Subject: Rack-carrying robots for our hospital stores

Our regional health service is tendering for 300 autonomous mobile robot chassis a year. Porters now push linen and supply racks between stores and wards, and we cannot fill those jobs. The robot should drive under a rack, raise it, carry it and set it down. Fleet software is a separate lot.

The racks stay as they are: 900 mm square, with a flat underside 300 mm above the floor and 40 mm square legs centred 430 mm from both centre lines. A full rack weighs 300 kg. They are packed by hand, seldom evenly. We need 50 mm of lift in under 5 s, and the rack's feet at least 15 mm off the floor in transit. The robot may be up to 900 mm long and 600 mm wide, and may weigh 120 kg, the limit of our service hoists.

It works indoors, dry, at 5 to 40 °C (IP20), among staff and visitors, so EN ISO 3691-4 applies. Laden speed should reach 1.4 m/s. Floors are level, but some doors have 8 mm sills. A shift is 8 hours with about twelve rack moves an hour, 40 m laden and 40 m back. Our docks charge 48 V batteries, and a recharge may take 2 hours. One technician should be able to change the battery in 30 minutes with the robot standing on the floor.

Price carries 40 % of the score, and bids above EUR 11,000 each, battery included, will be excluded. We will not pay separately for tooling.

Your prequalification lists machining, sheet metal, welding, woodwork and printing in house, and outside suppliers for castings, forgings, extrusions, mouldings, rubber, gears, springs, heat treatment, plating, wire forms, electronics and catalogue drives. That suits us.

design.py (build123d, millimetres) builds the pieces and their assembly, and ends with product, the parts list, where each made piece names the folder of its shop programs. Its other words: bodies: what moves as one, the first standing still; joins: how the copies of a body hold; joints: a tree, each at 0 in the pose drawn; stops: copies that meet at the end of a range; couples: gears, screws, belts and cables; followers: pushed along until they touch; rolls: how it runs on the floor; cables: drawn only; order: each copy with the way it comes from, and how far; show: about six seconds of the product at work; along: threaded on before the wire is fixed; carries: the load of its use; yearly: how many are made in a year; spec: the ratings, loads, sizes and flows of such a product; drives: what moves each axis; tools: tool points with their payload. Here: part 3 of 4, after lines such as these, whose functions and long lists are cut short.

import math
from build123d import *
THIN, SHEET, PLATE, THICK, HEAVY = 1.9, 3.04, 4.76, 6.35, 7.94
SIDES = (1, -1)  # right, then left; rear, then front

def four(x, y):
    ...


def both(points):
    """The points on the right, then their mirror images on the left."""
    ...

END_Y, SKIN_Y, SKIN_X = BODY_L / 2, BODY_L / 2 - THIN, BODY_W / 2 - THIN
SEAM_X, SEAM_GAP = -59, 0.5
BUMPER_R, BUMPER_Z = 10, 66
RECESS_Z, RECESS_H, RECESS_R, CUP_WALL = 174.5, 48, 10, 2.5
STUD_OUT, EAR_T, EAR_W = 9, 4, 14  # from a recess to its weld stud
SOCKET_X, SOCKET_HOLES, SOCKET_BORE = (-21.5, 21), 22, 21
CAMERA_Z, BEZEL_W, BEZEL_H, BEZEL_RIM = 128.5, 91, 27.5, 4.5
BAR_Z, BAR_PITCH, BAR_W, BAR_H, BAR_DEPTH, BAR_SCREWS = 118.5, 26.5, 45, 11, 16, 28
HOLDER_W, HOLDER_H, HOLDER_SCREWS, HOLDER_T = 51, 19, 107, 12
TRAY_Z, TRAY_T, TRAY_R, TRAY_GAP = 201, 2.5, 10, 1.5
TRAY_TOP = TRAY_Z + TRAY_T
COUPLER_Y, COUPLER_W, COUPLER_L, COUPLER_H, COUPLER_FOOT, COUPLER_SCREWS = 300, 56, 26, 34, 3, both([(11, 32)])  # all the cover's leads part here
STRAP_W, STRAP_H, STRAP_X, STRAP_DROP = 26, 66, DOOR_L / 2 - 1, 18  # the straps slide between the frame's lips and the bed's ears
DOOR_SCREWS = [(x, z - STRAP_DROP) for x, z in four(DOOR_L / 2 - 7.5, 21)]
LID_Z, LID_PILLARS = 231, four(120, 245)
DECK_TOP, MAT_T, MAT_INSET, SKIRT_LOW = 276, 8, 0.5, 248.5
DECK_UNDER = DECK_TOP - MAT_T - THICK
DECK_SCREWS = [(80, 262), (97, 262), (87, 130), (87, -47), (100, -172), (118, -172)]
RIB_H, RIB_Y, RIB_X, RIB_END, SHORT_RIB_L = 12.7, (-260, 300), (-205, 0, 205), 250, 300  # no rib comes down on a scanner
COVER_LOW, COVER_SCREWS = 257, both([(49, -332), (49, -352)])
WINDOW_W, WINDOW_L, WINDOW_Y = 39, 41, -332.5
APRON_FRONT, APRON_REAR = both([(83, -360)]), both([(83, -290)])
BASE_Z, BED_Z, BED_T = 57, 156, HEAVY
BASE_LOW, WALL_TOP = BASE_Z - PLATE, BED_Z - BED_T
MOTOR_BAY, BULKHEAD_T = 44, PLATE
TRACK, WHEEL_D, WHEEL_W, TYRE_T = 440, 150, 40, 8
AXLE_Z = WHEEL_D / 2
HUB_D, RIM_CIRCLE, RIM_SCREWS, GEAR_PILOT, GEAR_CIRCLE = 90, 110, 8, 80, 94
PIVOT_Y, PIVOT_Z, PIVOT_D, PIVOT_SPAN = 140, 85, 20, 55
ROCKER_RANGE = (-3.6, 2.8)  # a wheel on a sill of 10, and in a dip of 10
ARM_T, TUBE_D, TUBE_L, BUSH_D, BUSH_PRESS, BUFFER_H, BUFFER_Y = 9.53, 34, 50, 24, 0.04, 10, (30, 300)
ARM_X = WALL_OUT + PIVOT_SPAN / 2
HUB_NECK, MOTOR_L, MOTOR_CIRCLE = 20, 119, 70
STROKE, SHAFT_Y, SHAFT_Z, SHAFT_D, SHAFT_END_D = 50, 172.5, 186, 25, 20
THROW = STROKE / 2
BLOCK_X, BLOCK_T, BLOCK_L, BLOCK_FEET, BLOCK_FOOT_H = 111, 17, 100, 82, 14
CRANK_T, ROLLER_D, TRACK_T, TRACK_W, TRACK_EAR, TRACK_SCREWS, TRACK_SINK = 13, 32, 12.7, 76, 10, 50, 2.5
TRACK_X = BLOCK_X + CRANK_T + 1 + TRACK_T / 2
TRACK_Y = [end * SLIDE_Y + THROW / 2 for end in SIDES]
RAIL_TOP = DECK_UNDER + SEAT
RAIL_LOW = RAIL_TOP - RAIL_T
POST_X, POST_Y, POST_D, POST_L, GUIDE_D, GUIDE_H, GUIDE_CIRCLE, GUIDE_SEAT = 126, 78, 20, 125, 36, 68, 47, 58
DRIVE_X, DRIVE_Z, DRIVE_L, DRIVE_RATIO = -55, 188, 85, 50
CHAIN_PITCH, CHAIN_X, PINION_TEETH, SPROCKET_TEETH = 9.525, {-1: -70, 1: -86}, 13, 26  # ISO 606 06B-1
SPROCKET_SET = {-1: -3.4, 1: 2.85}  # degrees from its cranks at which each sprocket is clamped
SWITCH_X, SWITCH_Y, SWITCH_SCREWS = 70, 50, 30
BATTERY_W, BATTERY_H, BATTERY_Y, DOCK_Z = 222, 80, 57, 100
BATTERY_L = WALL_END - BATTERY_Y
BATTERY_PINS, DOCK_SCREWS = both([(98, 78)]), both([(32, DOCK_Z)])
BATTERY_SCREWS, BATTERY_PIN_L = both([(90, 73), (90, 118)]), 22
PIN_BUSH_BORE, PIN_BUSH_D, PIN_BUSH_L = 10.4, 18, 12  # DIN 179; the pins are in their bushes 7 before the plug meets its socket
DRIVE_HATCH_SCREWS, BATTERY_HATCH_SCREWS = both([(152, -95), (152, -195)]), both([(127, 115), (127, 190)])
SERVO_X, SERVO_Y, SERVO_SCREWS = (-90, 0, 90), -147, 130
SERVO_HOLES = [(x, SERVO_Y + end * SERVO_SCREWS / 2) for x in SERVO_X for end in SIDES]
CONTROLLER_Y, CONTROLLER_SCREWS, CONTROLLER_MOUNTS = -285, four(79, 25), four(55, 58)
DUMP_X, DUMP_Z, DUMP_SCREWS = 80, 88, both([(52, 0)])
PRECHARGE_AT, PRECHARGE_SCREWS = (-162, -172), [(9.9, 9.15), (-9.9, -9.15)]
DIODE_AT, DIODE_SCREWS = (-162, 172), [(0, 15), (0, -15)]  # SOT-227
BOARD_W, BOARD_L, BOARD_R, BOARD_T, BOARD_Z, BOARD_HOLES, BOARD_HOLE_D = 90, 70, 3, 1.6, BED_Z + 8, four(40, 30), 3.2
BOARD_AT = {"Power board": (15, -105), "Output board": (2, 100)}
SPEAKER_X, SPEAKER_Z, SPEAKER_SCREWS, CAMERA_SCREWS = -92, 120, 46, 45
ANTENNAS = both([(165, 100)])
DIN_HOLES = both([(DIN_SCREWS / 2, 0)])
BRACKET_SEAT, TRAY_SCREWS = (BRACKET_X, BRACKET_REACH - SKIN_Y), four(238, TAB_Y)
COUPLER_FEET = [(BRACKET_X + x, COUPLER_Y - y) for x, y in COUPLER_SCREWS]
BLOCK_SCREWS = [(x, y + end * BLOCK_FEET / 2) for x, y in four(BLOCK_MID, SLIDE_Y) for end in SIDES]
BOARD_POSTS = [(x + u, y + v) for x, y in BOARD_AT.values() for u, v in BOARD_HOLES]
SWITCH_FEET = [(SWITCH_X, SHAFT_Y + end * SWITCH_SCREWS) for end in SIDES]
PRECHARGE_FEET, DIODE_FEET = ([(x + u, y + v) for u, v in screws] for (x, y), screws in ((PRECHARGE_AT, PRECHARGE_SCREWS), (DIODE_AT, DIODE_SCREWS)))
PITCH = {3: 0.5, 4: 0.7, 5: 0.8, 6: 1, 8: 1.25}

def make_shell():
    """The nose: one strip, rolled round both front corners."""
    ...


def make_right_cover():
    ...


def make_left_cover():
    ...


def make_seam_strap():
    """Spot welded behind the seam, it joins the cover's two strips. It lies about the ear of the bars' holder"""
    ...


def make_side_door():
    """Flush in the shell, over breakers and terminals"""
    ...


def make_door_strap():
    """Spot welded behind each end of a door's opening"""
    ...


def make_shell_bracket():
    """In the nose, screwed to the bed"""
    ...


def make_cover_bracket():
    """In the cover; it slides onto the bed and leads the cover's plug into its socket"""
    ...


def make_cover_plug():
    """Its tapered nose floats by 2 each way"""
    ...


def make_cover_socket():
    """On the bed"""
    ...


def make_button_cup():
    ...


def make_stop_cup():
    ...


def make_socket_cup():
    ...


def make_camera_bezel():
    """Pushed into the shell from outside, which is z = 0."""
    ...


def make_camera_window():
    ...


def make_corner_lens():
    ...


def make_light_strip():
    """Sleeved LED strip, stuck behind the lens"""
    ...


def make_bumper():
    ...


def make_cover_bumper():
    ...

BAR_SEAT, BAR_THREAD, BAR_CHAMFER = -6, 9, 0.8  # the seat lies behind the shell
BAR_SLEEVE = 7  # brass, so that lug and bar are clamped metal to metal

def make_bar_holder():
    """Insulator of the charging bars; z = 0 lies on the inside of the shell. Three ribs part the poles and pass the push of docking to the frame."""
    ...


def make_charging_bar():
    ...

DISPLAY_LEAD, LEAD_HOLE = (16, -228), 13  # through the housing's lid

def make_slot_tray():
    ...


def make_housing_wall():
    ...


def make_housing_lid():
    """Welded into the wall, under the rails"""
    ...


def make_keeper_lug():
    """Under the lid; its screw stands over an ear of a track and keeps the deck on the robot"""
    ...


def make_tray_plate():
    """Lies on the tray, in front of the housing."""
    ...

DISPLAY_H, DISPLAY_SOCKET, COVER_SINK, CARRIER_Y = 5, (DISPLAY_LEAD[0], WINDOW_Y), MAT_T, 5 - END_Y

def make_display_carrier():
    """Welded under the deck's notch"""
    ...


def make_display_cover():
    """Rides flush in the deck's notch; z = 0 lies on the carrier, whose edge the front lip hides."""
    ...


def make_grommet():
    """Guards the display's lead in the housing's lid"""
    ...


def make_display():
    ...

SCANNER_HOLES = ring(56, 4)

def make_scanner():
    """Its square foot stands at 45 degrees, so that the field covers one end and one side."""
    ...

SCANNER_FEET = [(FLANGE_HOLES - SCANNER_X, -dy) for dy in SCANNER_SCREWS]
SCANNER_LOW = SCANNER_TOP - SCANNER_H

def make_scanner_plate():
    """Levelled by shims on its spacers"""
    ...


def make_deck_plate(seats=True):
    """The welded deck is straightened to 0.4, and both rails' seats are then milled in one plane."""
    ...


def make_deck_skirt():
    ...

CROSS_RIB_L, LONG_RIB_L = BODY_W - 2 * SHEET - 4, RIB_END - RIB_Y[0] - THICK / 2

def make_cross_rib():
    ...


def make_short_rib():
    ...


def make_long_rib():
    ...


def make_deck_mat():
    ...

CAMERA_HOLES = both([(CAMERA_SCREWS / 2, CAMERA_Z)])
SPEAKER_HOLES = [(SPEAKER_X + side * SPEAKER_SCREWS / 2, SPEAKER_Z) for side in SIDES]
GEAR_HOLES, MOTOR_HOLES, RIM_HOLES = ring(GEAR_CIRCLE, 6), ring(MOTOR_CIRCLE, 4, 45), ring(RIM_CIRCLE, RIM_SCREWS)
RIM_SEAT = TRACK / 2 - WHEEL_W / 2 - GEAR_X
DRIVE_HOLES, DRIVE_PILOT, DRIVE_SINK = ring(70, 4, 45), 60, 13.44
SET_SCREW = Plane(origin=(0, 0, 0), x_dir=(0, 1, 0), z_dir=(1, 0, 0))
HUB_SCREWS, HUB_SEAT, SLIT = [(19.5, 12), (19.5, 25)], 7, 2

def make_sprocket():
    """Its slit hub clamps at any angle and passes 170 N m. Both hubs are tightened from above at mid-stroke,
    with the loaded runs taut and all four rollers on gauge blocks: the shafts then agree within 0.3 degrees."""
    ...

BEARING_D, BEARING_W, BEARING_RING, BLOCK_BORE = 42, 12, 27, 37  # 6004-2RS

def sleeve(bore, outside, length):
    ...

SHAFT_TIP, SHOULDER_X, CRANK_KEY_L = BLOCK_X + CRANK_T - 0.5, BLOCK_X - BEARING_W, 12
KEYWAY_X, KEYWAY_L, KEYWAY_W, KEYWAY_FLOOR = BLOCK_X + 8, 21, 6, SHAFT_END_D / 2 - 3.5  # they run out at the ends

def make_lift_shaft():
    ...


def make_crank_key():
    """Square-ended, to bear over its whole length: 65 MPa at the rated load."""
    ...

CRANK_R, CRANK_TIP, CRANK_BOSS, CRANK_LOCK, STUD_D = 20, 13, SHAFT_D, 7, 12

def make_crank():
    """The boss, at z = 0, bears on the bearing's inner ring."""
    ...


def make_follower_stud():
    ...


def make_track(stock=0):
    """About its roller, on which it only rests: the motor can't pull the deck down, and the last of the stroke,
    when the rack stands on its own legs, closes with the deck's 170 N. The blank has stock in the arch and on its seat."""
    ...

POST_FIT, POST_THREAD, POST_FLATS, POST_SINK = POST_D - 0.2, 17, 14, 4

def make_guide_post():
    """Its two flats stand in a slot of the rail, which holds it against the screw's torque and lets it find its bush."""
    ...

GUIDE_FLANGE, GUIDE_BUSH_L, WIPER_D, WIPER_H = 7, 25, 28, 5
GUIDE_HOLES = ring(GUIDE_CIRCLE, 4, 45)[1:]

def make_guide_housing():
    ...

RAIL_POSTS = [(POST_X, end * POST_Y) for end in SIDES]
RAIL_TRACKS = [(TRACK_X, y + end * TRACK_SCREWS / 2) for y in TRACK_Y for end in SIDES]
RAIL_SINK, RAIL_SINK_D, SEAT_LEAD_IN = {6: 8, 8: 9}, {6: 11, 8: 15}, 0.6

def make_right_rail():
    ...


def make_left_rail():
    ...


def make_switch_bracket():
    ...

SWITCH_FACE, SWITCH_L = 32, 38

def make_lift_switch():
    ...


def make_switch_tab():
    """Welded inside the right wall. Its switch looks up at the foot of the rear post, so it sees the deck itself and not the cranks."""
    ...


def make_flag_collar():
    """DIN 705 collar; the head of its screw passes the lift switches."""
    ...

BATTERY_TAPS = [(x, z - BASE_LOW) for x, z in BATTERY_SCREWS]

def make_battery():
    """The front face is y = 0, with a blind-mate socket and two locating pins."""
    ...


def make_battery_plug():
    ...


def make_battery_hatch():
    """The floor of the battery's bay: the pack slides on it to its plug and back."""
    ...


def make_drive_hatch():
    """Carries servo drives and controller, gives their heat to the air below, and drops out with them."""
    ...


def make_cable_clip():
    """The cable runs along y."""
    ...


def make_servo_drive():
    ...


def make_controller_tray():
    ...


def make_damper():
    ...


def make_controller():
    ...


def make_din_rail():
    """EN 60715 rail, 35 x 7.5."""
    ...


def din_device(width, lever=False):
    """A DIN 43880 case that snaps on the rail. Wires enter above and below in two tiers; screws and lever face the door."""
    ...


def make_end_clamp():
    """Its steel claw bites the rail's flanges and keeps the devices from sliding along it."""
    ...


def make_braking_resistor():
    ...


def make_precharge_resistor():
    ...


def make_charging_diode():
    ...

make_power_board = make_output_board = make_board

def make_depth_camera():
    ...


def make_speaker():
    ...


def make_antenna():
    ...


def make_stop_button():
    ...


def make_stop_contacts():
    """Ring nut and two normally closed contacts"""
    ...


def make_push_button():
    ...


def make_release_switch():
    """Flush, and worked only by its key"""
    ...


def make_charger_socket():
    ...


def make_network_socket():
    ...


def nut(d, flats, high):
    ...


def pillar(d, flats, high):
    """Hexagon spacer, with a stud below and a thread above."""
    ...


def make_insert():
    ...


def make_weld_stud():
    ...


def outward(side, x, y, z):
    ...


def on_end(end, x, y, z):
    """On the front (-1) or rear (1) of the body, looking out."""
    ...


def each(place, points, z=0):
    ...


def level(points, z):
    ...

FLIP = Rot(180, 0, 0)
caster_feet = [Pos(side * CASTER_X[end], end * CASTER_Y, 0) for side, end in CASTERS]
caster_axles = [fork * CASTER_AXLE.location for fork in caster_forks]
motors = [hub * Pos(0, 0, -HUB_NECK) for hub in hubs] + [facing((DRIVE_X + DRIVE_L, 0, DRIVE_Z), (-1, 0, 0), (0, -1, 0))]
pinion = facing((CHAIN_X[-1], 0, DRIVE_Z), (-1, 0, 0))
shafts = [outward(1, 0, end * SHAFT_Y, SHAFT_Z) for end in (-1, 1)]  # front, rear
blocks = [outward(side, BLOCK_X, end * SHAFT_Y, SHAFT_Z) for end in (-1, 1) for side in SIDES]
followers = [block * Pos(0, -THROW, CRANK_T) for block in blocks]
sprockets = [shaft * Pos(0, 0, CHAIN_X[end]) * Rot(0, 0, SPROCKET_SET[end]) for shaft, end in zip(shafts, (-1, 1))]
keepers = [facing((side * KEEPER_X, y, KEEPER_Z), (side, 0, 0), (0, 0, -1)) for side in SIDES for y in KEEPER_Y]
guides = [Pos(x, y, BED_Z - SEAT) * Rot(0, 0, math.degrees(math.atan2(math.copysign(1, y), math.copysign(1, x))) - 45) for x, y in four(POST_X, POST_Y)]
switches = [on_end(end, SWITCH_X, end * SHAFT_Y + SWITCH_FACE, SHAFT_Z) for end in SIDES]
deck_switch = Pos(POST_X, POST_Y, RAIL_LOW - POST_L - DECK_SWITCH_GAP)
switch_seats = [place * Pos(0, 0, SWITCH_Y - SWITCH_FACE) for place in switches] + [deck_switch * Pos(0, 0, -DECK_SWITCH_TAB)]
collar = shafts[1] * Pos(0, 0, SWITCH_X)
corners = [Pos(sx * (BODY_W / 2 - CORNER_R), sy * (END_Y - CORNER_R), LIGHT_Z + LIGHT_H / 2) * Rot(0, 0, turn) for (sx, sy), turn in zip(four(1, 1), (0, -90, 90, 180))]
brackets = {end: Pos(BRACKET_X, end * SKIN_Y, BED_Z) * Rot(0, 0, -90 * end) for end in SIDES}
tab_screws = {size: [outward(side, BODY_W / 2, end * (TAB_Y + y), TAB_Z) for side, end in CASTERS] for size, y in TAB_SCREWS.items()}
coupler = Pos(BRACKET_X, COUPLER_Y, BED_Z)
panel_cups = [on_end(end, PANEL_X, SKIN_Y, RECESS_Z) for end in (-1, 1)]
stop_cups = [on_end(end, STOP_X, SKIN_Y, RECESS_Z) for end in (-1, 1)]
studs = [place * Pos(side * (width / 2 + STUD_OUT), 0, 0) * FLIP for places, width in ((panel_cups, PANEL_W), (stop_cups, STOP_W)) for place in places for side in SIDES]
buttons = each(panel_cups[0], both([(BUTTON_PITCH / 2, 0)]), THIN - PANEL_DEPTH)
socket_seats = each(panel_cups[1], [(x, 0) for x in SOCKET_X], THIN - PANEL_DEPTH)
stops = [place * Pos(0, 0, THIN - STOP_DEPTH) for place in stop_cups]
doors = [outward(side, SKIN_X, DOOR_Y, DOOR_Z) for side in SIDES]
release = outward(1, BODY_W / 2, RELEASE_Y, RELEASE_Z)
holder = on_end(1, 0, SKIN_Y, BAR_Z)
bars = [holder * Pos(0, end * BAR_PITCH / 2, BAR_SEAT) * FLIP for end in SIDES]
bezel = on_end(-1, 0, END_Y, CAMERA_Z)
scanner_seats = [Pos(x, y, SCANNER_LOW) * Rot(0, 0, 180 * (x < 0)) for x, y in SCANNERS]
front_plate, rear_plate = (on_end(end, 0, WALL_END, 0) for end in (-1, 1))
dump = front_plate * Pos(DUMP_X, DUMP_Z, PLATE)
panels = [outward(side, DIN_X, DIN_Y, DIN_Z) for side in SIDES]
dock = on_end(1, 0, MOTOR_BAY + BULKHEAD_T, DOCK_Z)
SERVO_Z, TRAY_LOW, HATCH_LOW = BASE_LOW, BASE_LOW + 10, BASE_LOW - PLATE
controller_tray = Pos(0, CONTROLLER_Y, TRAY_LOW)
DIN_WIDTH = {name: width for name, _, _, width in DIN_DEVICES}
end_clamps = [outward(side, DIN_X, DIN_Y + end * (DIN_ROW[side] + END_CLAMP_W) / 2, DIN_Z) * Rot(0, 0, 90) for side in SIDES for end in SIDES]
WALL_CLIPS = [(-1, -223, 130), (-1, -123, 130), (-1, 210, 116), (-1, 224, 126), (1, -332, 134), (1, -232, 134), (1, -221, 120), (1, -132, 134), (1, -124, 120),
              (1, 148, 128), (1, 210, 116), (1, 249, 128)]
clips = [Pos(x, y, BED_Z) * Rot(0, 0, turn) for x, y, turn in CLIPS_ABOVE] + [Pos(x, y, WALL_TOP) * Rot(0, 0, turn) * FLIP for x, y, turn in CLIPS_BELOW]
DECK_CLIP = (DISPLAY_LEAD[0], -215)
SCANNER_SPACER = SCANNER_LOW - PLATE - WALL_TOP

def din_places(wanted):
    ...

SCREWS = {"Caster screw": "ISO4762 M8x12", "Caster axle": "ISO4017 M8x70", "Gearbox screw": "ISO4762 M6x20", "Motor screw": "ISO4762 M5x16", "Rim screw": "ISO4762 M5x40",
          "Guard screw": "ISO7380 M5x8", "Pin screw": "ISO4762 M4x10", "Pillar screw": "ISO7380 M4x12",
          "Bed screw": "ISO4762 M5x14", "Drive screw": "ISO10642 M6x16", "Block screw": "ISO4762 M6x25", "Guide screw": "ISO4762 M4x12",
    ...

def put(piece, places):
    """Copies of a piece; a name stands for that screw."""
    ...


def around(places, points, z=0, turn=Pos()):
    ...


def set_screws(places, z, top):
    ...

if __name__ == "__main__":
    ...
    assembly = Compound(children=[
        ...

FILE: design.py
        *put(sleeve(6.4, 12, 1.6), level(BLOCK_SCREWS, BED_Z + BLOCK_FOOT_H)),  # Block washer
        *put("Block screw", level(BLOCK_SCREWS, BED_Z + BLOCK_FOOT_H + 1.6)),  # Block screw
        *put(sleeve(BEARING_RING + 0.6, BEARING_D, BEARING_W), [block * FLIP for block in blocks]),  # Bearing outer ring
        *put(sleeve(SHAFT_END_D, BEARING_RING, BEARING_W), [block * FLIP for block in blocks]),  # Bearing inner ring
        *put(make_lift_shaft(), shafts),  # Lift shaft
        *put(make_crank_key(), [shaft * Pos(0, KEYWAY_FLOOR, side * (SHAFT_TIP - CRANK_KEY_L / 2)) for shaft in shafts for side in SIDES]),  # Crank key
        *put(make_sprocket(), sprockets),  # Sprocket
        *put("Hub screw", around([place * SET_SCREW.location for place in sprockets], HUB_SCREWS, HUB_SEAT)),  # Hub screw
        *put(make_crank(), blocks),  # Crank
        *put("Crank set screw", [block * Pos(0, KEYWAY_FLOOR + 11.99, CRANK_LOCK) * Rot(-90, 0, 0) for block in blocks]),  # Crank set screw
        *put(make_follower_stud(), followers),  # Follower stud
        *put(sleeve(17.06, ROLLER_D, 12.9), [place * Pos(0, 0, 1.05) for place in followers]),  # Follower roller
        collar * make_flag_collar(),  # Flag collar-1
        *put("Flag screw", set_screws([collar], 0, SHAFT_D / 2 + 11.98)),  # Flag screw
        Pos(SWITCH_X, SHAFT_Y, BED_Z) * make_switch_bracket(),  # Switch bracket-1
        *put("Switch screw", level(SWITCH_FEET, BED_Z + SHEET)),  # Switch screw
        *put(make_lift_switch(), switches),  # Lift switch
        *put(nut(12, 17, 4), [seat * Pos(0, 0, z) for seat in switch_seats for z in (0, -SHEET - 4)]),  # Switch nut
        switch_seats[2] * Pos(0, 0, -SHEET) * make_switch_tab(),  # Switch tab-1
        deck_switch * FLIP * make_lift_switch(),  # Deck switch-1
        *put(make_guide_housing(), guides),  # Guide housing
        *put(sleeve(POST_D + 0.02, BUSH_D + BUSH_PRESS, GUIDE_BUSH_L), [guide * Pos(0, 0, GUIDE_H - WIPER_H - GUIDE_BUSH_L) for guide in guides]),  # Guide bush
        *put(sleeve(POST_FIT - 0.3, WIPER_D + 0.2, WIPER_H), [guide * Pos(0, 0, GUIDE_H - WIPER_H) for guide in guides]),  # Wiper
        *put("Guide screw", around(guides, GUIDE_HOLES, GUIDE_FLANGE)),  # Guide screw

        *put(make_track(), [outward(side, TRACK_X - TRACK_T / 2, y, SHAFT_Z - THROW) for y in TRACK_Y[::-1] for side in SIDES]),  # Track
        *put(make_guide_post(), level(both(RAIL_POSTS), RAIL_LOW)),  # Guide post
        Pos(0, 0, RAIL_LOW) * make_right_rail(),  # Right rail-1
        Pos(0, 0, RAIL_LOW) * make_left_rail(),  # Left rail-1
        *put("Track screw", level(both(RAIL_TRACKS), RAIL_TOP - RAIL_SINK[6])),  # Track screw
        *put("Post screw", level(both(RAIL_POSTS), RAIL_TOP - RAIL_SINK[8])),  # Post screw
        Pos(0, 0, DECK_UNDER) * make_deck_plate(),  # Deck plate-1
        Pos(0, 0, SKIRT_LOW) * make_deck_skirt(),  # Deck skirt-1
        Pos(0, RIB_Y[0], DECK_UNDER - RIB_H / 2) * make_cross_rib(),  # Cross rib-1
        Pos(0, RIB_Y[1], DECK_UNDER - RIB_H / 2) * make_short_rib(),  # Short rib-1
        *put(make_long_rib(), [Pos(x, RIB_END - LONG_RIB_L / 2, DECK_UNDER - RIB_H / 2) * Rot(0, 0, 90) for x in RIB_X]),  # Long rib
        Pos(0, 0, DECK_TOP - MAT_T) * make_deck_mat(),  # Deck mat-1
        *put("Deck screw", level(both(DECK_SCREWS), DECK_UNDER + THICK)),  # Deck screw
        Pos(0, 0, DECK_UNDER - PLATE) * make_display_carrier(),  # Display carrier-1
        Pos(0, WINDOW_Y, DECK_UNDER) * make_display(),  # Display-1

        Pos(0, 0, DECK_UNDER) * make_display_cover(),  # Display cover-1
        *put("Cover screw", level(COVER_SCREWS, DECK_TOP - COVER_SINK)),  # Cover screw
        Pos(*DECK_CLIP, DECK_UNDER) * FLIP * make_cable_clip(),  # Deck clip-1

        make_shell(),  # Shell-1
        make_right_cover(),  # Right cover-1
        make_left_cover(),  # Left cover-1
        on_end(1, SEAM_X, SKIN_Y - THIN, BAR_Z) * make_seam_strap(),  # Seam strap-1
        *put(make_door_strap(), [door * Pos(0, -STRAP_DROP) * Rot(0, 0, turn) * Pos(STRAP_X, 0, -SHEET) for door in doors for turn in (0, 180)]),  # Door strap
        *put(make_side_door(), doors),  # Side door
        *put("Door screw", around(doors, DOOR_SCREWS, THIN)),  # Door screw
        brackets[-1] * make_shell_bracket(),  # Shell bracket-1
        *put("Bracket screw", level([BRACKET_SEAT], BED_Z + SHEET + 1)),  # Bracket screw
        *put(sleeve(5.3, 10, 1), level([BRACKET_SEAT], BED_Z + SHEET)),  # Bracket washer
        *put("Hoist screw", tab_screws[8]),  # Hoist screw
        *put("Shell screw", tab_screws[5]),  # Shell screw
        brackets[1] * make_cover_bracket(),  # Cover bracket-1
        coupler * make_cover_plug(),  # Cover plug-1
        coupler * Rot(0, 0, 180) * make_cover_socket(),  # Cover socket-1
        *put("Coupler screw", level(COUPLER_FEET, BED_Z + COUPLER_FOOT) + each(coupler, COUPLER_SCREWS, SHEET + COUPLER_FOOT)),  # Coupler screw
        Pos(0, 0, BUMPER_Z) * make_bumper(),  # Bumper-1
        Pos(0, 0, BUMPER_Z) * make_cover_bumper(),  # Cover bumper-1
        *put(make_corner_lens(), corners),  # Corner lens
        *put(make_light_strip(), corners),  # Light strip
        *put(make_weld_stud(), studs),  # Weld stud
        *put(nut(4, 7, 3.2), [stud * Pos(0, 0, EAR_T) for stud in studs]),  # Cup nut
        panel_cups[0] * make_button_cup(),  # Button cup-1
        panel_cups[1] * make_socket_cup(),  # Socket cup-1
        *put(make_stop_cup(), stop_cups),  # Stop cup
        *put(make_push_button(), buttons),  # Push button
        release * make_release_switch(),  # Release switch-1
        *put(nut(22, 25, 3), [place * Pos(0, 0, -CUP_WALL) * FLIP for place in buttons] + [release * Pos(0, 0, -THIN) * FLIP]),  # Button nut
        *put(make_stop_button(), stops),  # Stop button
        *put(make_stop_contacts(), [place * Pos(0, 0, -CUP_WALL) for place in stops]),  # Stop contacts
        socket_seats[0] * make_charger_socket(),  # Charger socket-1
        socket_seats[1] * make_network_socket(),  # Network socket-1
        *put("Socket screw", around(socket_seats, four(SOCKET_HOLES / 2, SOCKET_HOLES / 2), 3)),  # Socket screw
        bezel * make_camera_bezel(),  # Camera bezel-1
        bezel * Pos(0, 0, -1.5) * make_camera_window(),  # Camera window-1
        holder * make_bar_holder(),  # Bar holder-1
        *put(make_insert(), each(holder, both([(HOLDER_SCREWS / 2, 0)]))),  # Holder insert
        *put("Holder screw", each(holder, both([(HOLDER_SCREWS / 2, 0)]), THIN)),  # Holder screw
        *put(make_charging_bar(), bars),  # Charging bar
        *put(sleeve(5.3, BAR_SLEEVE, HOLDER_T + BAR_SEAT), around(bars, both([(BAR_SCREWS / 2, 0)]))),  # Bar sleeve
        *put(sleeve(5.3, 10, 1), around(bars, both([(BAR_SCREWS / 2, 0)]), HOLDER_T + BAR_SEAT)),  # Bar washer
        *put("Bar screw", around(bars, both([(BAR_SCREWS / 2, 0)]), HOLDER_T + BAR_SEAT + 1)),  # Bar screw

        Pos(0, 0, TRAY_Z) * make_slot_tray(),  # Slot tray-1
        *put(pillar(3, 5.5, TRAY_Z - BED_Z), level(TRAY_SCREWS, BED_Z)),  # Tray pillar
        *put(sleeve(3.2, 7, 0.5), level(TRAY_SCREWS, TRAY_TOP)),  # Tray washer
        *put("Tray screw", level(TRAY_SCREWS, TRAY_TOP + 0.5)),  # Tray screw
        Pos(0, 0, TRAY_TOP) * make_housing_wall(),  # Housing wall-1
        Pos(0, 0, LID_Z) * make_housing_lid(),  # Housing lid-1
        *put(pillar(5, 10, LID_Z - BED_Z), level(LID_PILLARS, BED_Z)),  # Lid pillar
        *put("Lid screw", level(LID_PILLARS, LID_Z + THIN)),  # Lid screw
        *put(make_keeper_lug(), keepers),  # Keeper lug
        *put("Keeper screw", [place * Pos(0, 0, PLATE) for place in keepers]),  # Keeper screw
        Pos(*DISPLAY_LEAD, LID_Z + THIN) * make_grommet(),  # Grommet-1
        Pos(0, 0, TRAY_TOP) * make_tray_plate(),  # Tray plate-1
        *put(pillar(4, 8, TRAY_Z - BED_Z), level(APRON_REAR, BED_Z)),  # Plate pillar
        *put("Plate screw", level(APRON_FRONT, TRAY_TOP + SHEET)),  # Plate screw
        *put("Pillar screw", level(APRON_REAR, TRAY_TOP + SHEET)),  # Pillar screw
        *put(nut(4, 7, 3.2), level(APRON_FRONT, TRAY_Z - 3.2)),  # Plate nut
        *put(make_scanner(), scanner_seats),  # Scanner
        *put(make_scanner_plate(), [seat * Pos(0, 0, -PLATE) for seat in scanner_seats]),  # Scanner plate
        *put("Scanner screw", around(scanner_seats, SCANNER_HOLES, -PLATE, FLIP)),  # Scanner screw
        *put(sleeve(5.3, 12, SCANNER_SPACER), around(scanner_seats, SCANNER_FEET, WALL_TOP - SCANNER_LOW)),  # Scanner spacer
        *put("Levelling screw", around(scanner_seats, SCANNER_FEET)),  # Levelling screw

        Pos(0, BATTERY_Y, BASE_LOW) * make_battery(),  # Battery-1
        dock * make_battery_plug(),  # Battery plug-1
        *put(sleeve(PIN_BUSH_BORE, PIN_BUSH_D + 0.03, PIN_BUSH_L), [on_end(1, x, MOTOR_BAY, z) for x, z in BATTERY_PINS]),  # Pin bush
        *put("Plug screw", each(dock, [(x, 0) for x, _ in DOCK_SCREWS], 3)),  # Plug screw
        Pos(0, 0, HATCH_LOW) * make_battery_hatch(),  # Battery hatch-1
        *put("Battery screw", each(rear_plate, BATTERY_SCREWS, PLATE)),  # Battery screw
        Pos(0, 0, HATCH_LOW) * make_drive_hatch(),  # Drive hatch-1
        *put("Hatch screw", around([Pos()], DRIVE_HATCH_SCREWS + BATTERY_HATCH_SCREWS, HATCH_LOW, FLIP)),  # Hatch screw
        *put(make_servo_drive(), level([(x, SERVO_Y) for x in SERVO_X], SERVO_Z)),  # Servo drive
        *put("Servo screw", level(SERVO_HOLES, SERVO_Z + 3)),  # Servo screw
        *put(make_damper(), each(controller_tray, CONTROLLER_MOUNTS, BASE_LOW - TRAY_LOW)),  # Damper
        controller_tray * make_controller_tray(),  # Controller tray-1
        *put("Damper screw", each(controller_tray, CONTROLLER_MOUNTS, PLATE)),  # Damper screw
        controller_tray * Pos(0, 0, PLATE) * make_controller(),  # Controller-1
        *put("Controller screw", each(controller_tray, CONTROLLER_SCREWS, PLATE + 3)),  # Controller screw
        *put(make_din_rail(), [panel * Rot(0, 0, 90) for panel in panels]),  # DIN rail
        *put("Rail screw", around(panels, DIN_HOLES, 1)),  # Rail screw
        *put(din_device(DIN_WIDTH["Main breaker"], lever=True), din_places("Main breaker")),  # Main breaker
        *put(din_device(DIN_WIDTH["Charging breaker"], lever=True), din_places("Charging breaker")),  # Charging breaker
        *put(din_device(DIN_WIDTH["Contactor"]), din_places("Contactor")),  # Contactor
        *put(din_device(DIN_WIDTH["Converter 24 V"]), din_places("Converter 24 V")),  # Converter 24 V
        *put(din_device(DIN_WIDTH["Safety relay"]), din_places("Safety relay")),  # Safety relay
        *put(make_end_clamp(), end_clamps),  # End clamp
        dump * make_braking_resistor(),  # Braking resistor-1
        *put("Resistor screw", each(dump, DUMP_SCREWS, 2)),  # Resistor screw
        Pos(*PRECHARGE_AT, BED_Z) * make_precharge_resistor(),  # Precharge resistor-1
        *put("Precharge screw", level(PRECHARGE_FEET, BED_Z + 2)),  # Precharge screw
        Pos(*DIODE_AT, BED_Z) * make_charging_diode(),  # Charging diode-1
        *put("Diode screw", level(DIODE_FEET, BED_Z + 2)),  # Diode screw
        *put(pillar(3, 5.5, BOARD_Z - BED_Z), level(BOARD_POSTS, BED_Z)),  # Board post
        Pos(*BOARD_AT["Power board"], BOARD_Z) * make_power_board(),  # Power board-1
        Pos(*BOARD_AT["Output board"], BOARD_Z) * make_output_board(),  # Output board-1
        *put("Board screw", level(BOARD_POSTS, BOARD_Z + BOARD_T)),  # Board screw
        front_plate * Pos(0, CAMERA_Z, PLATE) * make_depth_camera(),  # Depth camera-1
        *put("Camera screw", around([front_plate], CAMERA_HOLES, 0, FLIP)),  # Camera screw
        front_plate * Pos(SPEAKER_X, SPEAKER_Z, PLATE) * make_speaker(),  # Speaker-1
        *put("Speaker screw", each(front_plate, SPEAKER_HOLES, PLATE + 3)),  # Speaker screw
        *put(make_antenna(), level(ANTENNAS, BED_Z)),  # Antenna
    ])


def copies(name, first, last=None):
    """Name-1 to Name-first, or Name-first to Name-last."""
    return [f"{name}-{k}" for k in (range(first, last + 1) if last else range(1, first + 1))]


def nth(name, k, count=1):
    """The k-th set (from 0) of count copies."""
    return copies(name, k * count + 1, (k + 1) * count)


def made(name, material, finish, **more):
    return {name: {"folder": name.lower().replace(" ", "_"), "material": material, "finish": finish, **more}}


def bought(name, what, finish=None, grams=None, **more):
    given = {"bought": what, "finish": finish, "grams": grams, **more}
    return {name: {word: value for word, value in given.items() if value is not None}}


def threads(d, points, start, end, male=False, pitch=None):
    return [{"male": male, "d": d, "pitch": pitch or PITCH[d], "from": [x, y, start], "to": [x, y, end]} for x, y in points]


def cross_thread(d, z, start, end, y=0):
    return [{"male": False, "d": d, "pitch": PITCH[d], "from": [start, y, z], "to": [end, y, z]}]


def pillar_threads(d, high):
    return threads(d, AXIS, 0, -6, True) + threads(d, AXIS, high, high - min(high - 2, 10))


AXIS = [(0, 0)]
STEEL, BLACK, WHITE, GREY = "mild steel S235", "#151616 paint", "#e9e9ea paint", "#4a4d52 paint"
DECK_BLACK, ORANGE, ALU = "#2f3131 paint", "#d8642c plastic", "aluminium 6061-T6"
MOTOR = "servo motor 48 V 400 W 3000 rpm 1.27 N m, 60 mm flange, with 24 V spring brake and encoder"
HUB = "planetary hub gearbox 15:1, 50 N m, with paired output bearings and lip seal"
REDUCER = f"planetary gearbox {DRIVE_RATIO}:1, 80 mm frame, 90 N m"
CASTER = "twin-wheel swivel castor 75 mm, 150 kg, polyurethane"
COUPLER = "blind-mate drawer connector: four poles 60 V 50 A, twelve signal pins and an Ethernet insert"
FOLLOWER = "cam follower 32 x 14, sealed needle roller, short M12 stud"
PIECES = {
    **made("Base plate", STEEL, GREY), **made("Rear sill", STEEL, GREY), **made("Side wall", STEEL, GREY), **made("Bulkhead", STEEL, GREY), **made("Front plate", STEEL, GREY),
    **made("Rear plate", STEEL, GREY), **made("Bumper backing", STEEL, GREY), **made("Device panel", STEEL, GREY), **made("Caster gusset", STEEL, GREY),
    **made("Caster plate", STEEL, GREY), **made("Pivot lug", STEEL, GREY), **made("Lug cheek", STEEL, GREY), **made("Motor guard", STEEL, GREY),
    **made("Rocker arm", STEEL, GREY), **made("Pivot tube", STEEL, GREY), **made("Pivot pin", "alloy steel 42CrMo4", "blackened steel"),
    **made("Rim", ALU, "black paint"), **made("Tyre", "TPU", ORANGE),
    **made("Lift bed", STEEL, GREY), **made("Gearbox plate", STEEL, GREY), **made("Jack lug", STEEL, GREY),
    **made("Pillow block", ALU, "aluminium"), **made("Lift shaft", "steel C45", "blackened steel"), **made("Crank", "alloy steel 42CrMo4", "blackened steel"),
    **made("Switch bracket", STEEL, "zinc steel"), **made("Guide housing", ALU, "aluminium"), **made("Guide post", "steel C45", "chrome"),
    **made("Track", "wear steel 450 HB", "blackened steel"), **made("Right rail", ALU, BLACK), **made("Left rail", ALU, BLACK),
    **made("Deck plate", "aluminium 5052-H32", DECK_BLACK), **made("Deck skirt", "aluminium 5052-H32", DECK_BLACK),
    **made("Cross rib", ALU, DECK_BLACK), **made("Long rib", ALU, DECK_BLACK), **made("Deck mat", "rubber NBR", "#3a3c3b rubber"),
    **made("Shell", "steel DC01", WHITE), **made("Seam strap", "steel DC01", WHITE), **made("Shell bracket", STEEL, WHITE),
    **made("Side door", "steel DC01", WHITE), **made("Door strap", STEEL, WHITE),
    **made("Corner lens", "acrylic", "#a8202e plastic"), **made("Button cup", "PA12", WHITE), **made("Socket cup", "PA12", WHITE), **made("Stop cup", "ABS", "#85809c plastic"),
    **made("Camera bezel", "PA12", "#606060 paint"), **made("Camera window", "acrylic", "#2c2c2c plastic"),
    **made("Bar holder", "PA12", "#33505c paint"), **made("Charging bar", "brass C360", "brass"),
    **made("Slot tray", "ABS", "#111212 plastic"), **made("Housing wall", "steel DC01", BLACK), **made("Housing lid", "steel DC01", BLACK),
    **made("Keeper lug", STEEL, BLACK), **made("Tray plate", STEEL, "#222323 paint"), **made("Display carrier", "aluminium 5052-H32", DECK_BLACK),
    **made("Display cover", "PA12", DECK_BLACK), **made("Scanner plate", STEEL, BLACK),
    **made("Battery hatch", "aluminium 5052-H32", "aluminium"), **made("Drive hatch", "aluminium 5052-H32", "aluminium"), **made("Controller tray", STEEL, "zinc steel"),
    **made("Power board", "FR4", "green plastic"), **made("Output board", "FR4", "green plastic"),
    **made("Left side wall", STEEL, GREY), **made("Rear post", STEEL, GREY), **made("Switch tab", STEEL, GREY), **made("Shell tab", STEEL, GREY), **made("Chain guard", "PA12", "grey plastic"),
    **made("Short rib", ALU, DECK_BLACK), **made("Right cover", "steel DC01", WHITE), **made("Left cover", "steel DC01", WHITE), **made("Cover bracket", STEEL, WHITE),

    **{name: {"bought": size} for name, size in SCREWS.items()},
    **bought("Plate screw", SCREWS["Plate screw"], "zinc steel"), **bought("Door screw", SCREWS["Door screw"], "zinc steel"), **bought("Socket screw", SCREWS["Socket screw"], "blackened steel"),
    **bought("Deck screw", "low-head socket screw DIN 7984 M5 x 16", "blackened steel", material="bolt steel 23MnB4", threads=threads(5, AXIS, 0, -16, True)),
    **bought("Jack nut", "ISO4035 M6"), **bought("Buffer nut", "ISO7040 M6"), **bought("Tray washer", "ISO7089 M3"),
    **bought("Bar sleeve", "brass spacer sleeve 5.3 x 7 x 6", "brass", material="brass C360"),
    **{name: {"bought": "edge protection strip, cut to length", "finish": "black rubber", "material": "rubber EPDM"} for name in ("Way trim", "Bay trim", "Middle trim", "Bed trim", "Window trim")},
    **{name: {"bought": "self-adhesive cable clip 7 mm", "finish": "black plastic", "material": "PA6"} for name in ("Cable clip", "Wall clip", "Wing clip", "Deck clip")},
    **bought("Caster nut", "ISO7040 M8"), **bought("Cup nut", "ISO4032 M4"), **bought("Plate nut", "ISO4032 M4"), **bought("Holder insert", "INSERT M3x4"),
    **bought("Block washer", "ISO7089 M6"), **bought("Bracket washer", "ISO7089 M5"), **bought("Bar washer", "ISO7089 M5"),
    **bought("Bearing outer ring", "BEARING 6004"), **bought("Bearing inner ring", "BEARING 6004"),
    **bought("Weld stud", "projection weld screw M4 x 10", "steel", material=STEEL, threads=threads(4, AXIS, 1.5, 10, True)),
    **bought("Hoist screw", SCREWS["Hoist screw"], "zinc steel"), **bought("Shell screw", SCREWS["Shell screw"], "zinc steel"),
    **bought("Pin bush", "press-fit drill bush DIN 179 A 10.4 x 18 x 12", "steel", material="case-hardening steel 16MnCr5"),
    **bought("Crank key", "key steel DIN 6880 6 x 6, cut to 12", "steel", material="steel C45"),
    **bought("Pivot bush", "flanged sintered bronze bush 20 x 24 x 20, flange 28 x 2", "bronze", material="sintered bronze"),
    **bought("Guide bush", "sintered bronze bush 20 x 24 x 25", "bronze", material="sintered bronze"),
    **bought("Wiper", "rod wiper 20 x 28 x 5", "black rubber", material="rubber NBR"),
    **bought("Grommet", "push-in cable grommet for a 13 hole", "black rubber", material="rubber EPDM"),
    **bought("Buffer", "rubber buffer 20 x 10 with M6 x 15 stud", "black rubber", material="rubber NR", threads=threads(6, AXIS, 0, 15, True)),
    **bought("Damper", "rubber mount 12 x 10, M4 stud and thread", "black rubber", material="rubber NR", threads=threads(4, AXIS, 0, -6, True) + threads(4, AXIS, 10, 4)),
    **bought("Lid pillar", "hexagon spacer M5 x 75", "zinc steel", material=STEEL, threads=pillar_threads(5, LID_Z - BED_Z)),
    **bought("Plate pillar", "hexagon spacer M4 x 45", "zinc steel", material=STEEL, threads=pillar_threads(4, TRAY_Z - BED_Z)),
    **bought("Tray pillar", "hexagon spacer M3 x 45", "zinc steel", material=STEEL, threads=pillar_threads(3, TRAY_Z - BED_Z)),
    **bought("Board post", "hexagon spacer M3 x 8", "brass", material="brass C360", threads=pillar_threads(3, BOARD_Z - BED_Z)),
    **bought("Scanner spacer", "spacer sleeve 5.3 x 12 x 16 with shims", "zinc steel", material=STEEL),
    **bought("Servo motor", MOTOR, "#26282b paint", 1480), **bought("Servo rotor", MOTOR, "steel", 220),
    **bought("Hub carrier", HUB, "blackened steel", 1500, threads=threads(6, GEAR_HOLES, 0, 12) + threads(5, MOTOR_HOLES, -HUB_NECK, 12 - HUB_NECK)),
    **bought("Hub drum", HUB, "blackened steel", 1650, threads=threads(5, RIM_HOLES, RIM_SEAT, 13)), **bought("Hub sun", HUB, "steel", 150),
    **bought("Lift gearbox", REDUCER, "#6f7378 paint", 2100, threads=threads(6, DRIVE_HOLES, 0, -12) + threads(5, MOTOR_HOLES, -DRIVE_L, 12 - DRIVE_L)),
    **bought("Lift sun", REDUCER, "steel", 120), **bought("Lift output", REDUCER, "steel", 280),
    **bought("Caster head", CASTER, "zinc steel", 420),
    **bought("Caster fork", CASTER, "zinc steel", 260), **bought("Caster wheel", CASTER, ORANGE, 140),
    **bought("Sprocket", f"sprocket 06B-1, {SPROCKET_TEETH} hardened teeth, with slit clamping hub, bore {SHAFT_D} H7", "blackened steel", material="steel C45",
             threads=[one for y, z in HUB_SCREWS for one in cross_thread(6, z, -SLIT / 2, -18, y)]),
    **bought("Twin sprocket", f"double single sprocket 06B-1, {PINION_TEETH} hardened teeth, bore 20 with keyway", "blackened steel", material="steel C45",
             threads=cross_thread(5, 8, 15, 10)),
    **bought("Chain", "roller chain ISO 606 06B-1, 56 links", "steel", 220),
    **bought("Follower stud", FOLLOWER, "steel", 45, threads=threads(12, AXIS, 0, -12, True, 1.5)), **bought("Follower roller", FOLLOWER, "steel", 55),
    **bought("Flag collar", "shaft collar DIN 705 25 x 40 x 16", "zinc steel", material=STEEL, threads=cross_thread(8, 0, 20, SHAFT_D / 2)),
    **bought("Lift switch", "inductive switch M12, 24 V, 4 mm", "chrome", 25, threads=threads(12, AXIS, 1, SWITCH_L - 4, True, 1)),
    **bought("Deck switch", "inductive safety sensor M12, 24 V, 4 mm, two OSSD outputs", "chrome", 25, threads=threads(12, AXIS, 1, SWITCH_L - 4, True, 1)),
    **bought("Switch nut", "sensor nut M12 x 1", "chrome", 4, threads=threads(12, AXIS, 0, 4, pitch=1)),
    **bought("Bumper", "sensing safety edge 20 x 10, self-adhesive, 8k2, 715 long", "#585858 rubber", 125, material="rubber EPDM"),
    **bought("Cover bumper", "sensing safety edge 20 x 10, self-adhesive, 8k2, 1715 long", "#585858 rubber", 295, material="rubber EPDM"),
    **bought("Cover plug", f"floating plug of a {COUPLER}", "black plastic", 70), **bought("Cover socket", f"socket of a {COUPLER}", "black plastic", 70),
    **bought("Light strip", "sleeved LED strip 24 V 2 W, self-adhesive", "white plastic", 12, material="silicone"),
    **bought("Push button", "lit push button 22 mm, 24 V", "#9896aa paint", 30, threads=threads(22, AXIS, -1, -20, True, 1)),
    **bought("Release switch", "flush key switch 22 mm, spring return, 24 V 2 A, one NO and one NC", "#9896aa paint", 30, threads=threads(22, AXIS, -1, -20, True, 1)),
    **bought("Button nut", "panel nut M22 x 1", "chrome", 5, threads=threads(22, AXIS, 0, 3, pitch=1)),
    **bought("Stop button", "emergency stop button 22 mm, 30 mm head, latching", "#c0201e plastic", 20, threads=threads(22, AXIS, -1, -14, True, 1)),
    **bought("Stop contacts", "stop contact block with ring nut, two NC, 24 V 2 A", "black plastic", 25, threads=threads(22, AXIS, 0, -13, pitch=1)),
    **bought("Charger socket", "capped two-pole charging socket 60 V 20 A", "#2b2b2b plastic", 25),
    **bought("Network socket", "capped RJ45 panel socket", "#2b2b2b plastic", 25),
    **bought("Display", "battery display 24 V 0.5 W", "#070908 plastic", 25),
    **bought("Scanner", "safety laser scanner 270 degrees, 24 V 4 W, protective range 3 m, sixteen field sets, two OSSD outputs and Ethernet", "#1c1c1d plastic", 220, threads=threads(4, SCANNER_HOLES, 0, 8)),
    **bought("Depth camera", "depth camera, USB 3, 5 V 2 W", "#303235 paint", 75, threads=threads(3, [(x, 0) for x, _ in CAMERA_HOLES], 0, 5)),
    **bought("Speaker", "speaker 8 ohm 2 W", "black plastic", 25),
    **bought("Antenna", "stub antenna 2.4 and 5 GHz with M6 stud", "black plastic", 15, threads=threads(6, AXIS, 0, -6, True)),
    **bought("Battery", "LiFePO4 battery 48 V 20 Ah, 15 cells in a steel case, with protection board and thermistor", "#24508c paint", 11000,
             threads=[{"male": False, "d": 5, "pitch": PITCH[5], "from": [x, BATTERY_L, z], "to": [x, BATTERY_L - 10, z]} for x, z in BATTERY_TAPS]),
    **bought("Battery plug", "blind-mate battery connector 75 A with signal pins", "black plastic", 60),
    **bought("Servo drive", "servo drive 48 V 12 A, 36 A peak, CAN, with 24 V logic inlet, brake output and release input, braking chopper and safe torque off", "#2d3033 paint", 390),
    **bought("Controller", "navigation controller 24 V 15 W with inertial unit and radio", "#9aa0a6 paint", 750),
    **bought("DIN rail", "rail EN 60715 35 x 7.5", "zinc steel", material=STEEL),
    **bought("Main breaker", "circuit breaker and isolator 40 A 72 V DC", "#d9d9d4 plastic", 120, material="PA6"),
    **bought("Charging breaker", "circuit breaker 20 A 72 V DC", "#d9d9d4 plastic", 120, material="PA6"),
    **bought("Charging diode", "Schottky diode module 100 V 60 A, SOT-227, insulated base", "black plastic", 30),
    **bought("Precharge resistor", "aluminium-housed resistor 22 ohm, 100 J a pulse", "#b8964a paint", 15),
    **bought("Braking resistor", "aluminium-housed resistor 5 ohm, 2 kJ a pulse", "aluminium", 160),
    **bought("Contactor", "contactor 72 V DC 63 A, one pole without polarity, with mirror contact, coil 24 V 2 W", "#c9cbc8 plastic", 190, material="PA6"),
    **bought("Converter 24 V", "DC converter 48 V to 24 V 100 W, fused", "#3a3d42 plastic", 300, material="PA6"),
    **bought("Safety relay", "configurable two-channel safety relay 24 V with safety edge, OSSD and speed inputs, ramp monitoring and timed outputs", "#e2c21c plastic", 240, material="PA6"),
    **bought("End clamp", "screwless end clamp for rail EN 60715 35, 6 wide", "#9aa0a6 plastic", 4, material="PA6"),
}
# Threads that the machines cut, where they take a bought stud
PIECES["Crank"]["threads"] = threads(STUD_D, [(0, -THROW)], 1, CRANK_T, pitch=1.5)

X, Y, Z = [1, 0, 0], [0, 1, 0], [0, 0, 1]
UP, DOWN, REAR, FRONT, LEFT = Z, [0, 0, -1], Y, [0, -1, 0], [-1, 0, 0]
HANDS = ("right", "left")
CORNERS = [f"{end} {hand}" for end in ("front", "rear") for hand in HANDS]


def step(names, way=UP, travel=60):
    return {"put": [names] if isinstance(names, str) else names, "from": way, "travel": travel}


def hinge(name, on, moves, place, axis, **more):
    return {"name": name, "type": "hinge", "on": on, "moves": moves, "at": list(place.position), "axis": axis, **more}


def pairs(first, second, how):
    first, second = ([v] if isinstance(v, str) else v for v in (first, second))
    count = max(len(first), len(second))
    return [[first[k * len(first) // count], second[k * len(second) // count], how] for k in range(count)]


BODIES = {"frame": ["Base plate-1"],
          "deck": [*copies("Track", 4), *copies("Guide post", 4), "Right rail-1", "Left rail-1", *copies("Track screw", 8), *copies("Post screw", 4), "Deck plate-1", "Deck skirt-1",
                   "Cross rib-1", "Short rib-1", *copies("Long rib", 3), "Deck mat-1", *copies("Deck screw", 12),
                   "Display carrier-1", "Display-1", "Display cover-1", *copies("Cover screw", 4), "Deck clip-1"],
          "lift pinion": ["Lift output-1", "Twin sprocket-1", "Pinion set screw-1"], "lift rotor": ["Servo rotor-3", "Lift sun-1"]}
JOINTS, COUPLES, DRIVES, STOPS = [], [], [], []
WHEEL_RATIO = 15

for k, (hand, side) in enumerate(zip(HANDS, SIDES)):
    BODIES[f"{hand} rocker"] = [*nth("Rocker arm", k), *nth("Pivot tube", k), *nth("Pivot bush", k, 2), *nth("Caster plate", k + 2), *nth("Caster head", k + 2),
                                *nth("Caster screw", k + 2, 4),
                                *nth("Hub carrier", k), *nth("Gearbox screw", k, 6), *nth("Servo motor", k), *nth("Motor screw", k, 4)]
    BODIES[f"{hand} wheel"] = [*nth("Hub drum", k), *nth("Rim", k), *nth("Tyre", k), *nth("Rim screw", k, RIM_SCREWS)]
    BODIES[f"{hand} rotor"] = [*nth("Servo rotor", k), *nth("Hub sun", k)]
    JOINTS += [hinge(f"{hand} rocker", "frame", f"{hand} rocker", Pos(side * ARM_X, PIVOT_Y, PIVOT_Z), X, range=list(ROCKER_RANGE), holds_by="load"),
               hinge(f"{hand} wheel", f"{hand} rocker", f"{hand} wheel", Pos(side * TRACK / 2, 0, AXLE_Z), X),
               hinge(f"{hand} rotor", f"{hand} rocker", f"{hand} rotor", motors[k], X)]
    STOPS += [{"joint": f"{hand} rocker", "at": swing, "between": [f"Rocker arm-{k + 1}", buffer]} for swing, buffer in zip(ROCKER_RANGE, nth("Buffer", k, 2))]
    COUPLES += [{"follows": f"{hand} rotor", "drive": f"{hand} wheel", "ratio": -WHEEL_RATIO, "between": [*nth("Hub sun", k), *nth("Hub drum", k)], "unit": True}]
    # 1.27 N m (3.8 at peak) x 15 x 0.9; 3000 rpm gives 1.57 m/s
    DRIVES += [{"joint": f"{hand} wheel", "by": [*nth("Servo motor", k), *nth("Servo rotor", k)], "rated": 17, "peak": 50, "speed": 1200, "brake": True}]

for k, corner in enumerate(CORNERS):
    BODIES[f"{corner} fork"] = [*nth("Caster fork", k), *nth("Caster axle", k), *nth("Caster nut", k)]
    JOINTS += [hinge(f"{corner} swivel", "frame" if k < 2 else f"{HANDS[k - 2]} rocker", f"{corner} fork", caster_feet[k] * Pos(0, 0, 85), Z)]
    for n, (wheel, side) in enumerate(zip(nth("Caster wheel", k, 2), SIDES), 1):
        BODIES[f"{corner} caster {n}"] = [wheel]
        JOINTS += [hinge(f"{corner} caster {n}", f"{corner} fork", f"{corner} caster {n}", caster_axles[k] * Pos(0, 0, side * 12.7), X)]

for k, end in enumerate(("front", "rear")):
    BODIES[f"{end} cranks"] = [*nth("Lift shaft", k), *nth("Crank key", k, 2), *nth("Sprocket", k), *nth("Hub screw", k, 2), *nth("Crank", k, 2),
                               *nth("Crank set screw", k, 2), *nth("Follower stud", k, 2), *nth("Bearing inner ring", k, 2)] + ["Flag collar-1", "Flag screw-1"] * k
JOINTS += [hinge("lift", "frame", "front cranks", shafts[0], X, range=[0, 180]), hinge("rear cranks", "frame", "rear cranks", shafts[1], X),
           hinge("lift pinion", "frame", "lift pinion", pinion, X), hinge("lift rotor", "frame", "lift rotor", motors[2], X),
           {"name": "deck", "type": "slide", "on": "frame", "moves": "deck", "at": [POST_X, POST_Y, BED_Z + GUIDE_H / 2], "axis": Z, "range": [0, STROKE]}]
for k, corner in enumerate(CORNERS):
    BODIES[f"{corner} roller"] = nth("Follower roller", k)
    JOINTS += [hinge(f"{corner} roller", f"{corner.split()[0]} cranks", f"{corner} roller", followers[k] * Pos(0, 0, 7.5), X)]
FOLLOWERS = [{"joint": "deck", "between": ["Track-1", "Follower roller-1"], "toward": -1}]
COUPLES += [{"follows": "lift pinion", "drive": "lift", "between": ["Twin sprocket-1", "Sprocket-1"], "belt": "Chain-1", "ratio": SPROCKET_TEETH / PINION_TEETH},
            {"follows": "rear cranks", "drive": "lift pinion", "between": ["Sprocket-2", "Twin sprocket-1"], "belt": "Chain-2", "ratio": PINION_TEETH / SPROCKET_TEETH},
            {"follows": "lift rotor", "drive": "lift pinion", "ratio": DRIVE_RATIO, "between": ["Lift sun-1", "Lift output-1"], "unit": True}]
# 1.27 N m x 50 x 2 x 0.9, against 78 N m for deck and payload; the drive's current limit keeps the peak within the gearbox's 90 N m.
# The safety relay lets the lift run only on standing wheels, and while both scanners find a belt of 300 round the robot clear.
# Under a rack it takes the rack's field set: the same belt, less a cut-out of 100 square and its shadow for each leg (at 430 from both centre lines, for a rack of 900 square).
# That set counts only while the scanners see the legs in their cut-outs. After setting down, the robot drives off only once the deck switch finds the deck down.
DRIVES += [{"joint": "lift", "by": ["Servo motor-3", "Servo rotor-3"], "rated": 114, "peak": 170, "speed": 180, "brake": True}]

WALLS, COVERS = ["Side wall-1", "Left side wall-1"], ["Right cover-1", "Left cover-1"]
JOINS = [
    # MIG fillets on frame, rockers, bed and deck, stitched on the long seams; TIG on the housing; spot and projection welds on the shell
    # The holder's inserts are pressed in hot, and the edge trims grip their plates
    *pairs(WALLS + ["Bulkhead-1"], "Base plate-1", "weld"), *pairs(WALLS + ["Bulkhead-2"], "Rear sill-1", "weld"),
    *pairs(copies("Lug cheek", 4), WALLS, "weld"), *pairs(copies("Lug cheek", 4), copies("Pivot lug", 2), "weld"),
    *[[plate, wall, "weld"] for plate in copies("Bulkhead", 2) + ["Front plate-1"] for wall in WALLS],
    *pairs(copies("Rear post", 2), WALLS, "weld"), ["Switch tab-1", WALLS[0], "weld"],
    *pairs(copies("Bumper backing", 2), ["Front plate-1", "Rear plate-1"], "weld"),
    *pairs(copies("Device panel", 2), "Base plate-1", "weld"), *pairs(copies("Device panel", 2), WALLS, "weld"),
    *pairs(copies("Caster gusset", 2), copies("Caster plate", 2), "weld"), *pairs(copies("Caster gusset", 2), WALLS, "weld"),

    *pairs(copies("Caster plate", 2), WALLS, "weld"), *pairs(copies("Pivot lug", 2), WALLS, "weld"),
    *pairs(copies("Caster plate", 3, 4), copies("Rocker arm", 2), "weld"), *pairs(copies("Pivot tube", 2), copies("Rocker arm", 2), "weld"),
    *pairs(["Gearbox plate-1"] + copies("Jack lug", 4) + copies("Shell tab", 4), "Lift bed-1", "weld"), *pairs(["Housing wall-1"] + copies("Keeper lug", 4), "Housing lid-1", "weld"),
    *pairs(["Deck skirt-1", "Display carrier-1", "Cross rib-1", "Short rib-1"] + copies("Long rib", 3), "Deck plate-1", "weld"),
    *pairs(["Shell bracket-1"] + copies("Weld stud", 2) + copies("Weld stud", 5, 6), "Shell-1", "weld"), *pairs("Seam strap-1", COVERS, "weld"),
    *pairs(copies("Door strap", 4), COVERS, "weld"), *pairs(["Cover bracket-1", "Weld stud-4"] + copies("Weld stud", 7, 8), COVERS[0], "weld"), ["Weld stud-3", COVERS[1], "weld"],
    *pairs(copies("Pivot bush", 4), copies("Pivot tube", 2), "press"), *pairs(copies("Guide bush", 4), copies("Guide housing", 4), "press"),
    *pairs(copies("Wiper", 4), copies("Guide housing", 4), "press"), *pairs(copies("Holder insert", 2), "Bar holder-1", "press"),
    *pairs(copies("Bearing outer ring", 4), copies("Pillow block", 4), "press"), *pairs(copies("Bearing inner ring", 4), copies("Lift shaft", 2), "press"),
    *pairs(copies("Sprocket", 2), copies("Lift shaft", 2), "clamp"),
    *pairs(copies("Pin bush", 2), "Bulkhead-2", "press"), ["Grommet-1", "Housing lid-1", "press"], *pairs(copies("Tyre", 2), copies("Rim", 2), "overmould"),
    *pairs(["Main breaker-1", "Charging breaker-1"] + copies("Contactor", 3), "DIN rail-2", "snap"), *pairs(["Converter 24 V-1", "Safety relay-1"], "DIN rail-1", "snap"),
    *pairs(copies("End clamp", 2), "DIN rail-1", "snap"), *pairs(copies("End clamp", 3, 4), "DIN rail-2", "snap"),
    *pairs(["Bumper-1", "Camera bezel-1", "Corner lens-2", "Corner lens-4"], "Shell-1", "glue"), *pairs(["Corner lens-1", "Corner lens-3"], COVERS, "glue"),
    *pairs("Cover bumper-1", COVERS, "glue"), *pairs(copies("Light strip", 4), copies("Corner lens", 4), "glue"),
    *pairs(copies("Way trim", 6), copies("Bulkhead", 2) + ["Front plate-1"], "press"), *pairs(copies("Way trim", 7, 8), WALLS, "press"),
    *pairs(copies("Bay trim", 4), WALLS + ["Bulkhead-1"] * 2, "press"), ["Middle trim-1", "Bulkhead-1", "press"],
    *pairs(copies("Bed trim", 3) + copies("Window trim", 2), "Lift bed-1", "press"), *pairs(copies("Cable clip", len(clips)), "Lift bed-1", "glue"),
    *[[f"Wall clip-{k}", WALLS[SIDES.index(side)], "glue"] for k, (side, _, _) in enumerate(WALL_CLIPS, 1)],
    *pairs(copies("Wing clip", 2), "Base plate-1", "glue"), ["Camera window-1", "Camera bezel-1", "glue"], *pairs(["Deck mat-1", "Deck clip-1"], "Deck plate-1", "glue"),
]


def rocker_steps(k):
    out, into = [SIDES[k], 0, 0], [-SIDES[k], 0, 0]
    return [{"group": f"{HANDS[k]} drive unit", "steps": [
                {"put": nth("Rocker arm", k)}, step(nth("Pivot tube", k), out), step(nth("Caster plate", k + 2), DOWN),
                step(f"Pivot bush-{2 * k + 1}", X), step(f"Pivot bush-{2 * k + 2}", [-1, 0, 0]),
                step(nth("Hub carrier", k) + nth("Hub drum", k) + nth("Hub sun", k), out), step(nth("Gearbox screw", k, 6), into),
                step(nth("Servo motor", k) + nth("Servo rotor", k), into), step(nth("Motor screw", k, 4), into, 130),
                step(f"@{CORNERS[k + 2]} caster", DOWN), *caster_screws(k + 2)]},
            step(f"@{HANDS[k]} drive unit", DOWN, 120), step(nth("Pivot pin", k), out, 120), step(nth("Pin screw", k, 2), out)]


def wheel_steps(k):
    name, out = f"{HANDS[k]} tyred rim", [SIDES[k], 0, 0]
    return [{"group": name, "steps": [{"put": nth("Rim", k)}, {"put": nth("Tyre", k), "in_place": "poured"}]}, step(f"@{name}", out), step(nth("Rim screw", k, RIM_SCREWS), out)]


def light_steps(end):
    return [step(f"{name}-{k + 1}", [-0.7071 * sx, -0.7071 * sy, 0], 40) for k, (sx, sy) in enumerate(four(1, 1)) if sy == end for name in ("Corner lens", "Light strip")]


def caster_steps(k):
    head = [1 if k > 1 else -1, 0, 0]
    return {"group": f"{CORNERS[k]} caster", "steps": [{"put": nth("Caster head", k) + nth("Caster fork", k) + nth("Caster wheel", k, 2)},
                                                      step(nth("Caster axle", k), head, 80), step(nth("Caster nut", k), [-head[0], 0, 0])]}


def caster_screws(k):
    """From below into the tapped plate; the fork is swivelled aside for the driver."""
    return [{"put": [name], "path": [[0, 0, -12.5], [x, 0, 0] if k > 1 else [0, x, 0]]} for name, (x, _) in zip(nth("Caster screw", k, 4), four(25, 25))]


def shaft_steps(k):
    turn = math.radians(SPROCKET_SET[2 * k - 1])
    steps = [{"put": nth("Lift shaft", k)}, step(nth("Sprocket", k), LEFT, 90), step(nth("Hub screw", k, 2), [0, math.cos(turn), math.sin(turn)])]
    if k:
        steps += [step("Flag collar-1", X, 80), step("Flag screw-1", REAR)]
    for n, side in zip((2 * k, 2 * k + 1), SIDES):
        out, name = [side, 0, 0], f"{CORNERS[n]} block"
        steps += [{"group": name, "steps": [{"put": nth("Pillow block", n)}, step(nth("Bearing outer ring", n) + nth("Bearing inner ring", n), out)]},
                  step(f"@{name}", out), step(nth("Crank key", n)), step(nth("Crank", n), out), step(nth("Crank set screw", n)),
                  step(nth("Follower stud", n) + nth("Follower roller", n), out)]
    name = f"{('front', 'rear')[k]} crank shaft"
    return [{"group": name, "steps": steps}, step(f"@{name}", UP, 120)]


def rail_steps(k):
    """Tracks and posts are screwed into their seats on the bench; the posts' screws get their torque once the posts stand in their bushes."""
    name, rail = f"{HANDS[k]} lift frame", f"{HANDS[k].title()} rail-1"
    return [{"group": name, "steps": [{"put": [rail]}, step([f"Track-{k + 1}", f"Track-{k + 3}"] + nth("Guide post", k, 2), DOWN),
                                      step(nth("Track screw", k, 4) + nth("Post screw", k, 2))]}, step(f"@{name}", UP, 140)]


ORDER = [
    {"put": ["Base plate-1"]}, step(copies("Device panel", 2)), step(WALLS, UP, 100), step("Rear sill-1", DOWN), step(copies("Bulkhead", 2), UP, 100),
    step("Front plate-1", FRONT), step("Bumper backing-1", FRONT), step(copies("Rear post", 2), REAR), step("Switch tab-1", LEFT),
    step(copies("Caster plate", 2), DOWN), step(["Caster gusset-1", "Pivot lug-1"], X), step(["Caster gusset-2", "Pivot lug-2"], LEFT),
    step(copies("Lug cheek", 2), X), step(copies("Lug cheek", 3, 4), LEFT), step(copies("Pin bush", 2), REAR),
    step(["Bay trim-1", "Way trim-7"], X, 10), step(["Bay trim-2", "Way trim-8"], LEFT, 10), step(copies("Way trim", 6) + copies("Bay trim", 3, 4) + ["Middle trim-1"], FRONT, 10),
    *[step([f"Wall clip-{k}" for k, clip in enumerate(WALL_CLIPS, 1) if clip[0] == side], [-side, 0, 0], 20) for side in SIDES],
    step(copies("Wing clip", 2), UP, 20), step(copies("Buffer", 4), DOWN), step(copies("Buffer nut", 4)),
    *[caster_steps(k) for k in range(4)], *[one for k in range(2) for one in (step(f"@{CORNERS[k]} caster", DOWN, 110), *caster_screws(k))],
    *rocker_steps(0), *rocker_steps(1), step("Motor guard-1", DOWN), step(copies("Guard screw", 4), DOWN),
    step("Battery plug-1", REAR), step(copies("Plug screw", 2), REAR), step("Battery hatch-1", DOWN), step(copies("Hatch screw", 5, 8), DOWN),
    step("Switch nut-6", LEFT), step("Deck switch-1", UP, 45), step("Switch nut-5", UP, 30),
    step("Depth camera-1", FRONT), step(copies("Camera screw", 2), REAR), step(["Speaker-1", "Braking resistor-1"], FRONT), step(copies("Speaker screw", 2) + copies("Resistor screw", 2), FRONT),
    step("DIN rail-1", X, 80), step("DIN rail-2", LEFT, 80), step(copies("Rail screw", 2), X), step(copies("Rail screw", 3, 4), LEFT),
    *[step(name, LEFT, 80) for name in ("Main breaker-1", "Charging breaker-1", *copies("Contactor", 3))], step("Converter 24 V-1", X, 80), step("Safety relay-1", X, 80),
    step(copies("End clamp", 2), X, 80), step(copies("End clamp", 3, 4), LEFT, 80),
    # The harness is laid in the open frame, and plugged into drives and controller from above
    {"group": "drives", "steps": [{"put": ["Drive hatch-1"]}, step(copies("Servo drive", 3)), step(copies("Servo screw", 6)), step(copies("Damper", 4)),
                                  step("Controller tray-1"), step(copies("Damper screw", 4)), step("Controller-1"), step(copies("Controller screw", 4))]},
    step("@drives", DOWN, 80), step(copies("Hatch screw", 4), DOWN),
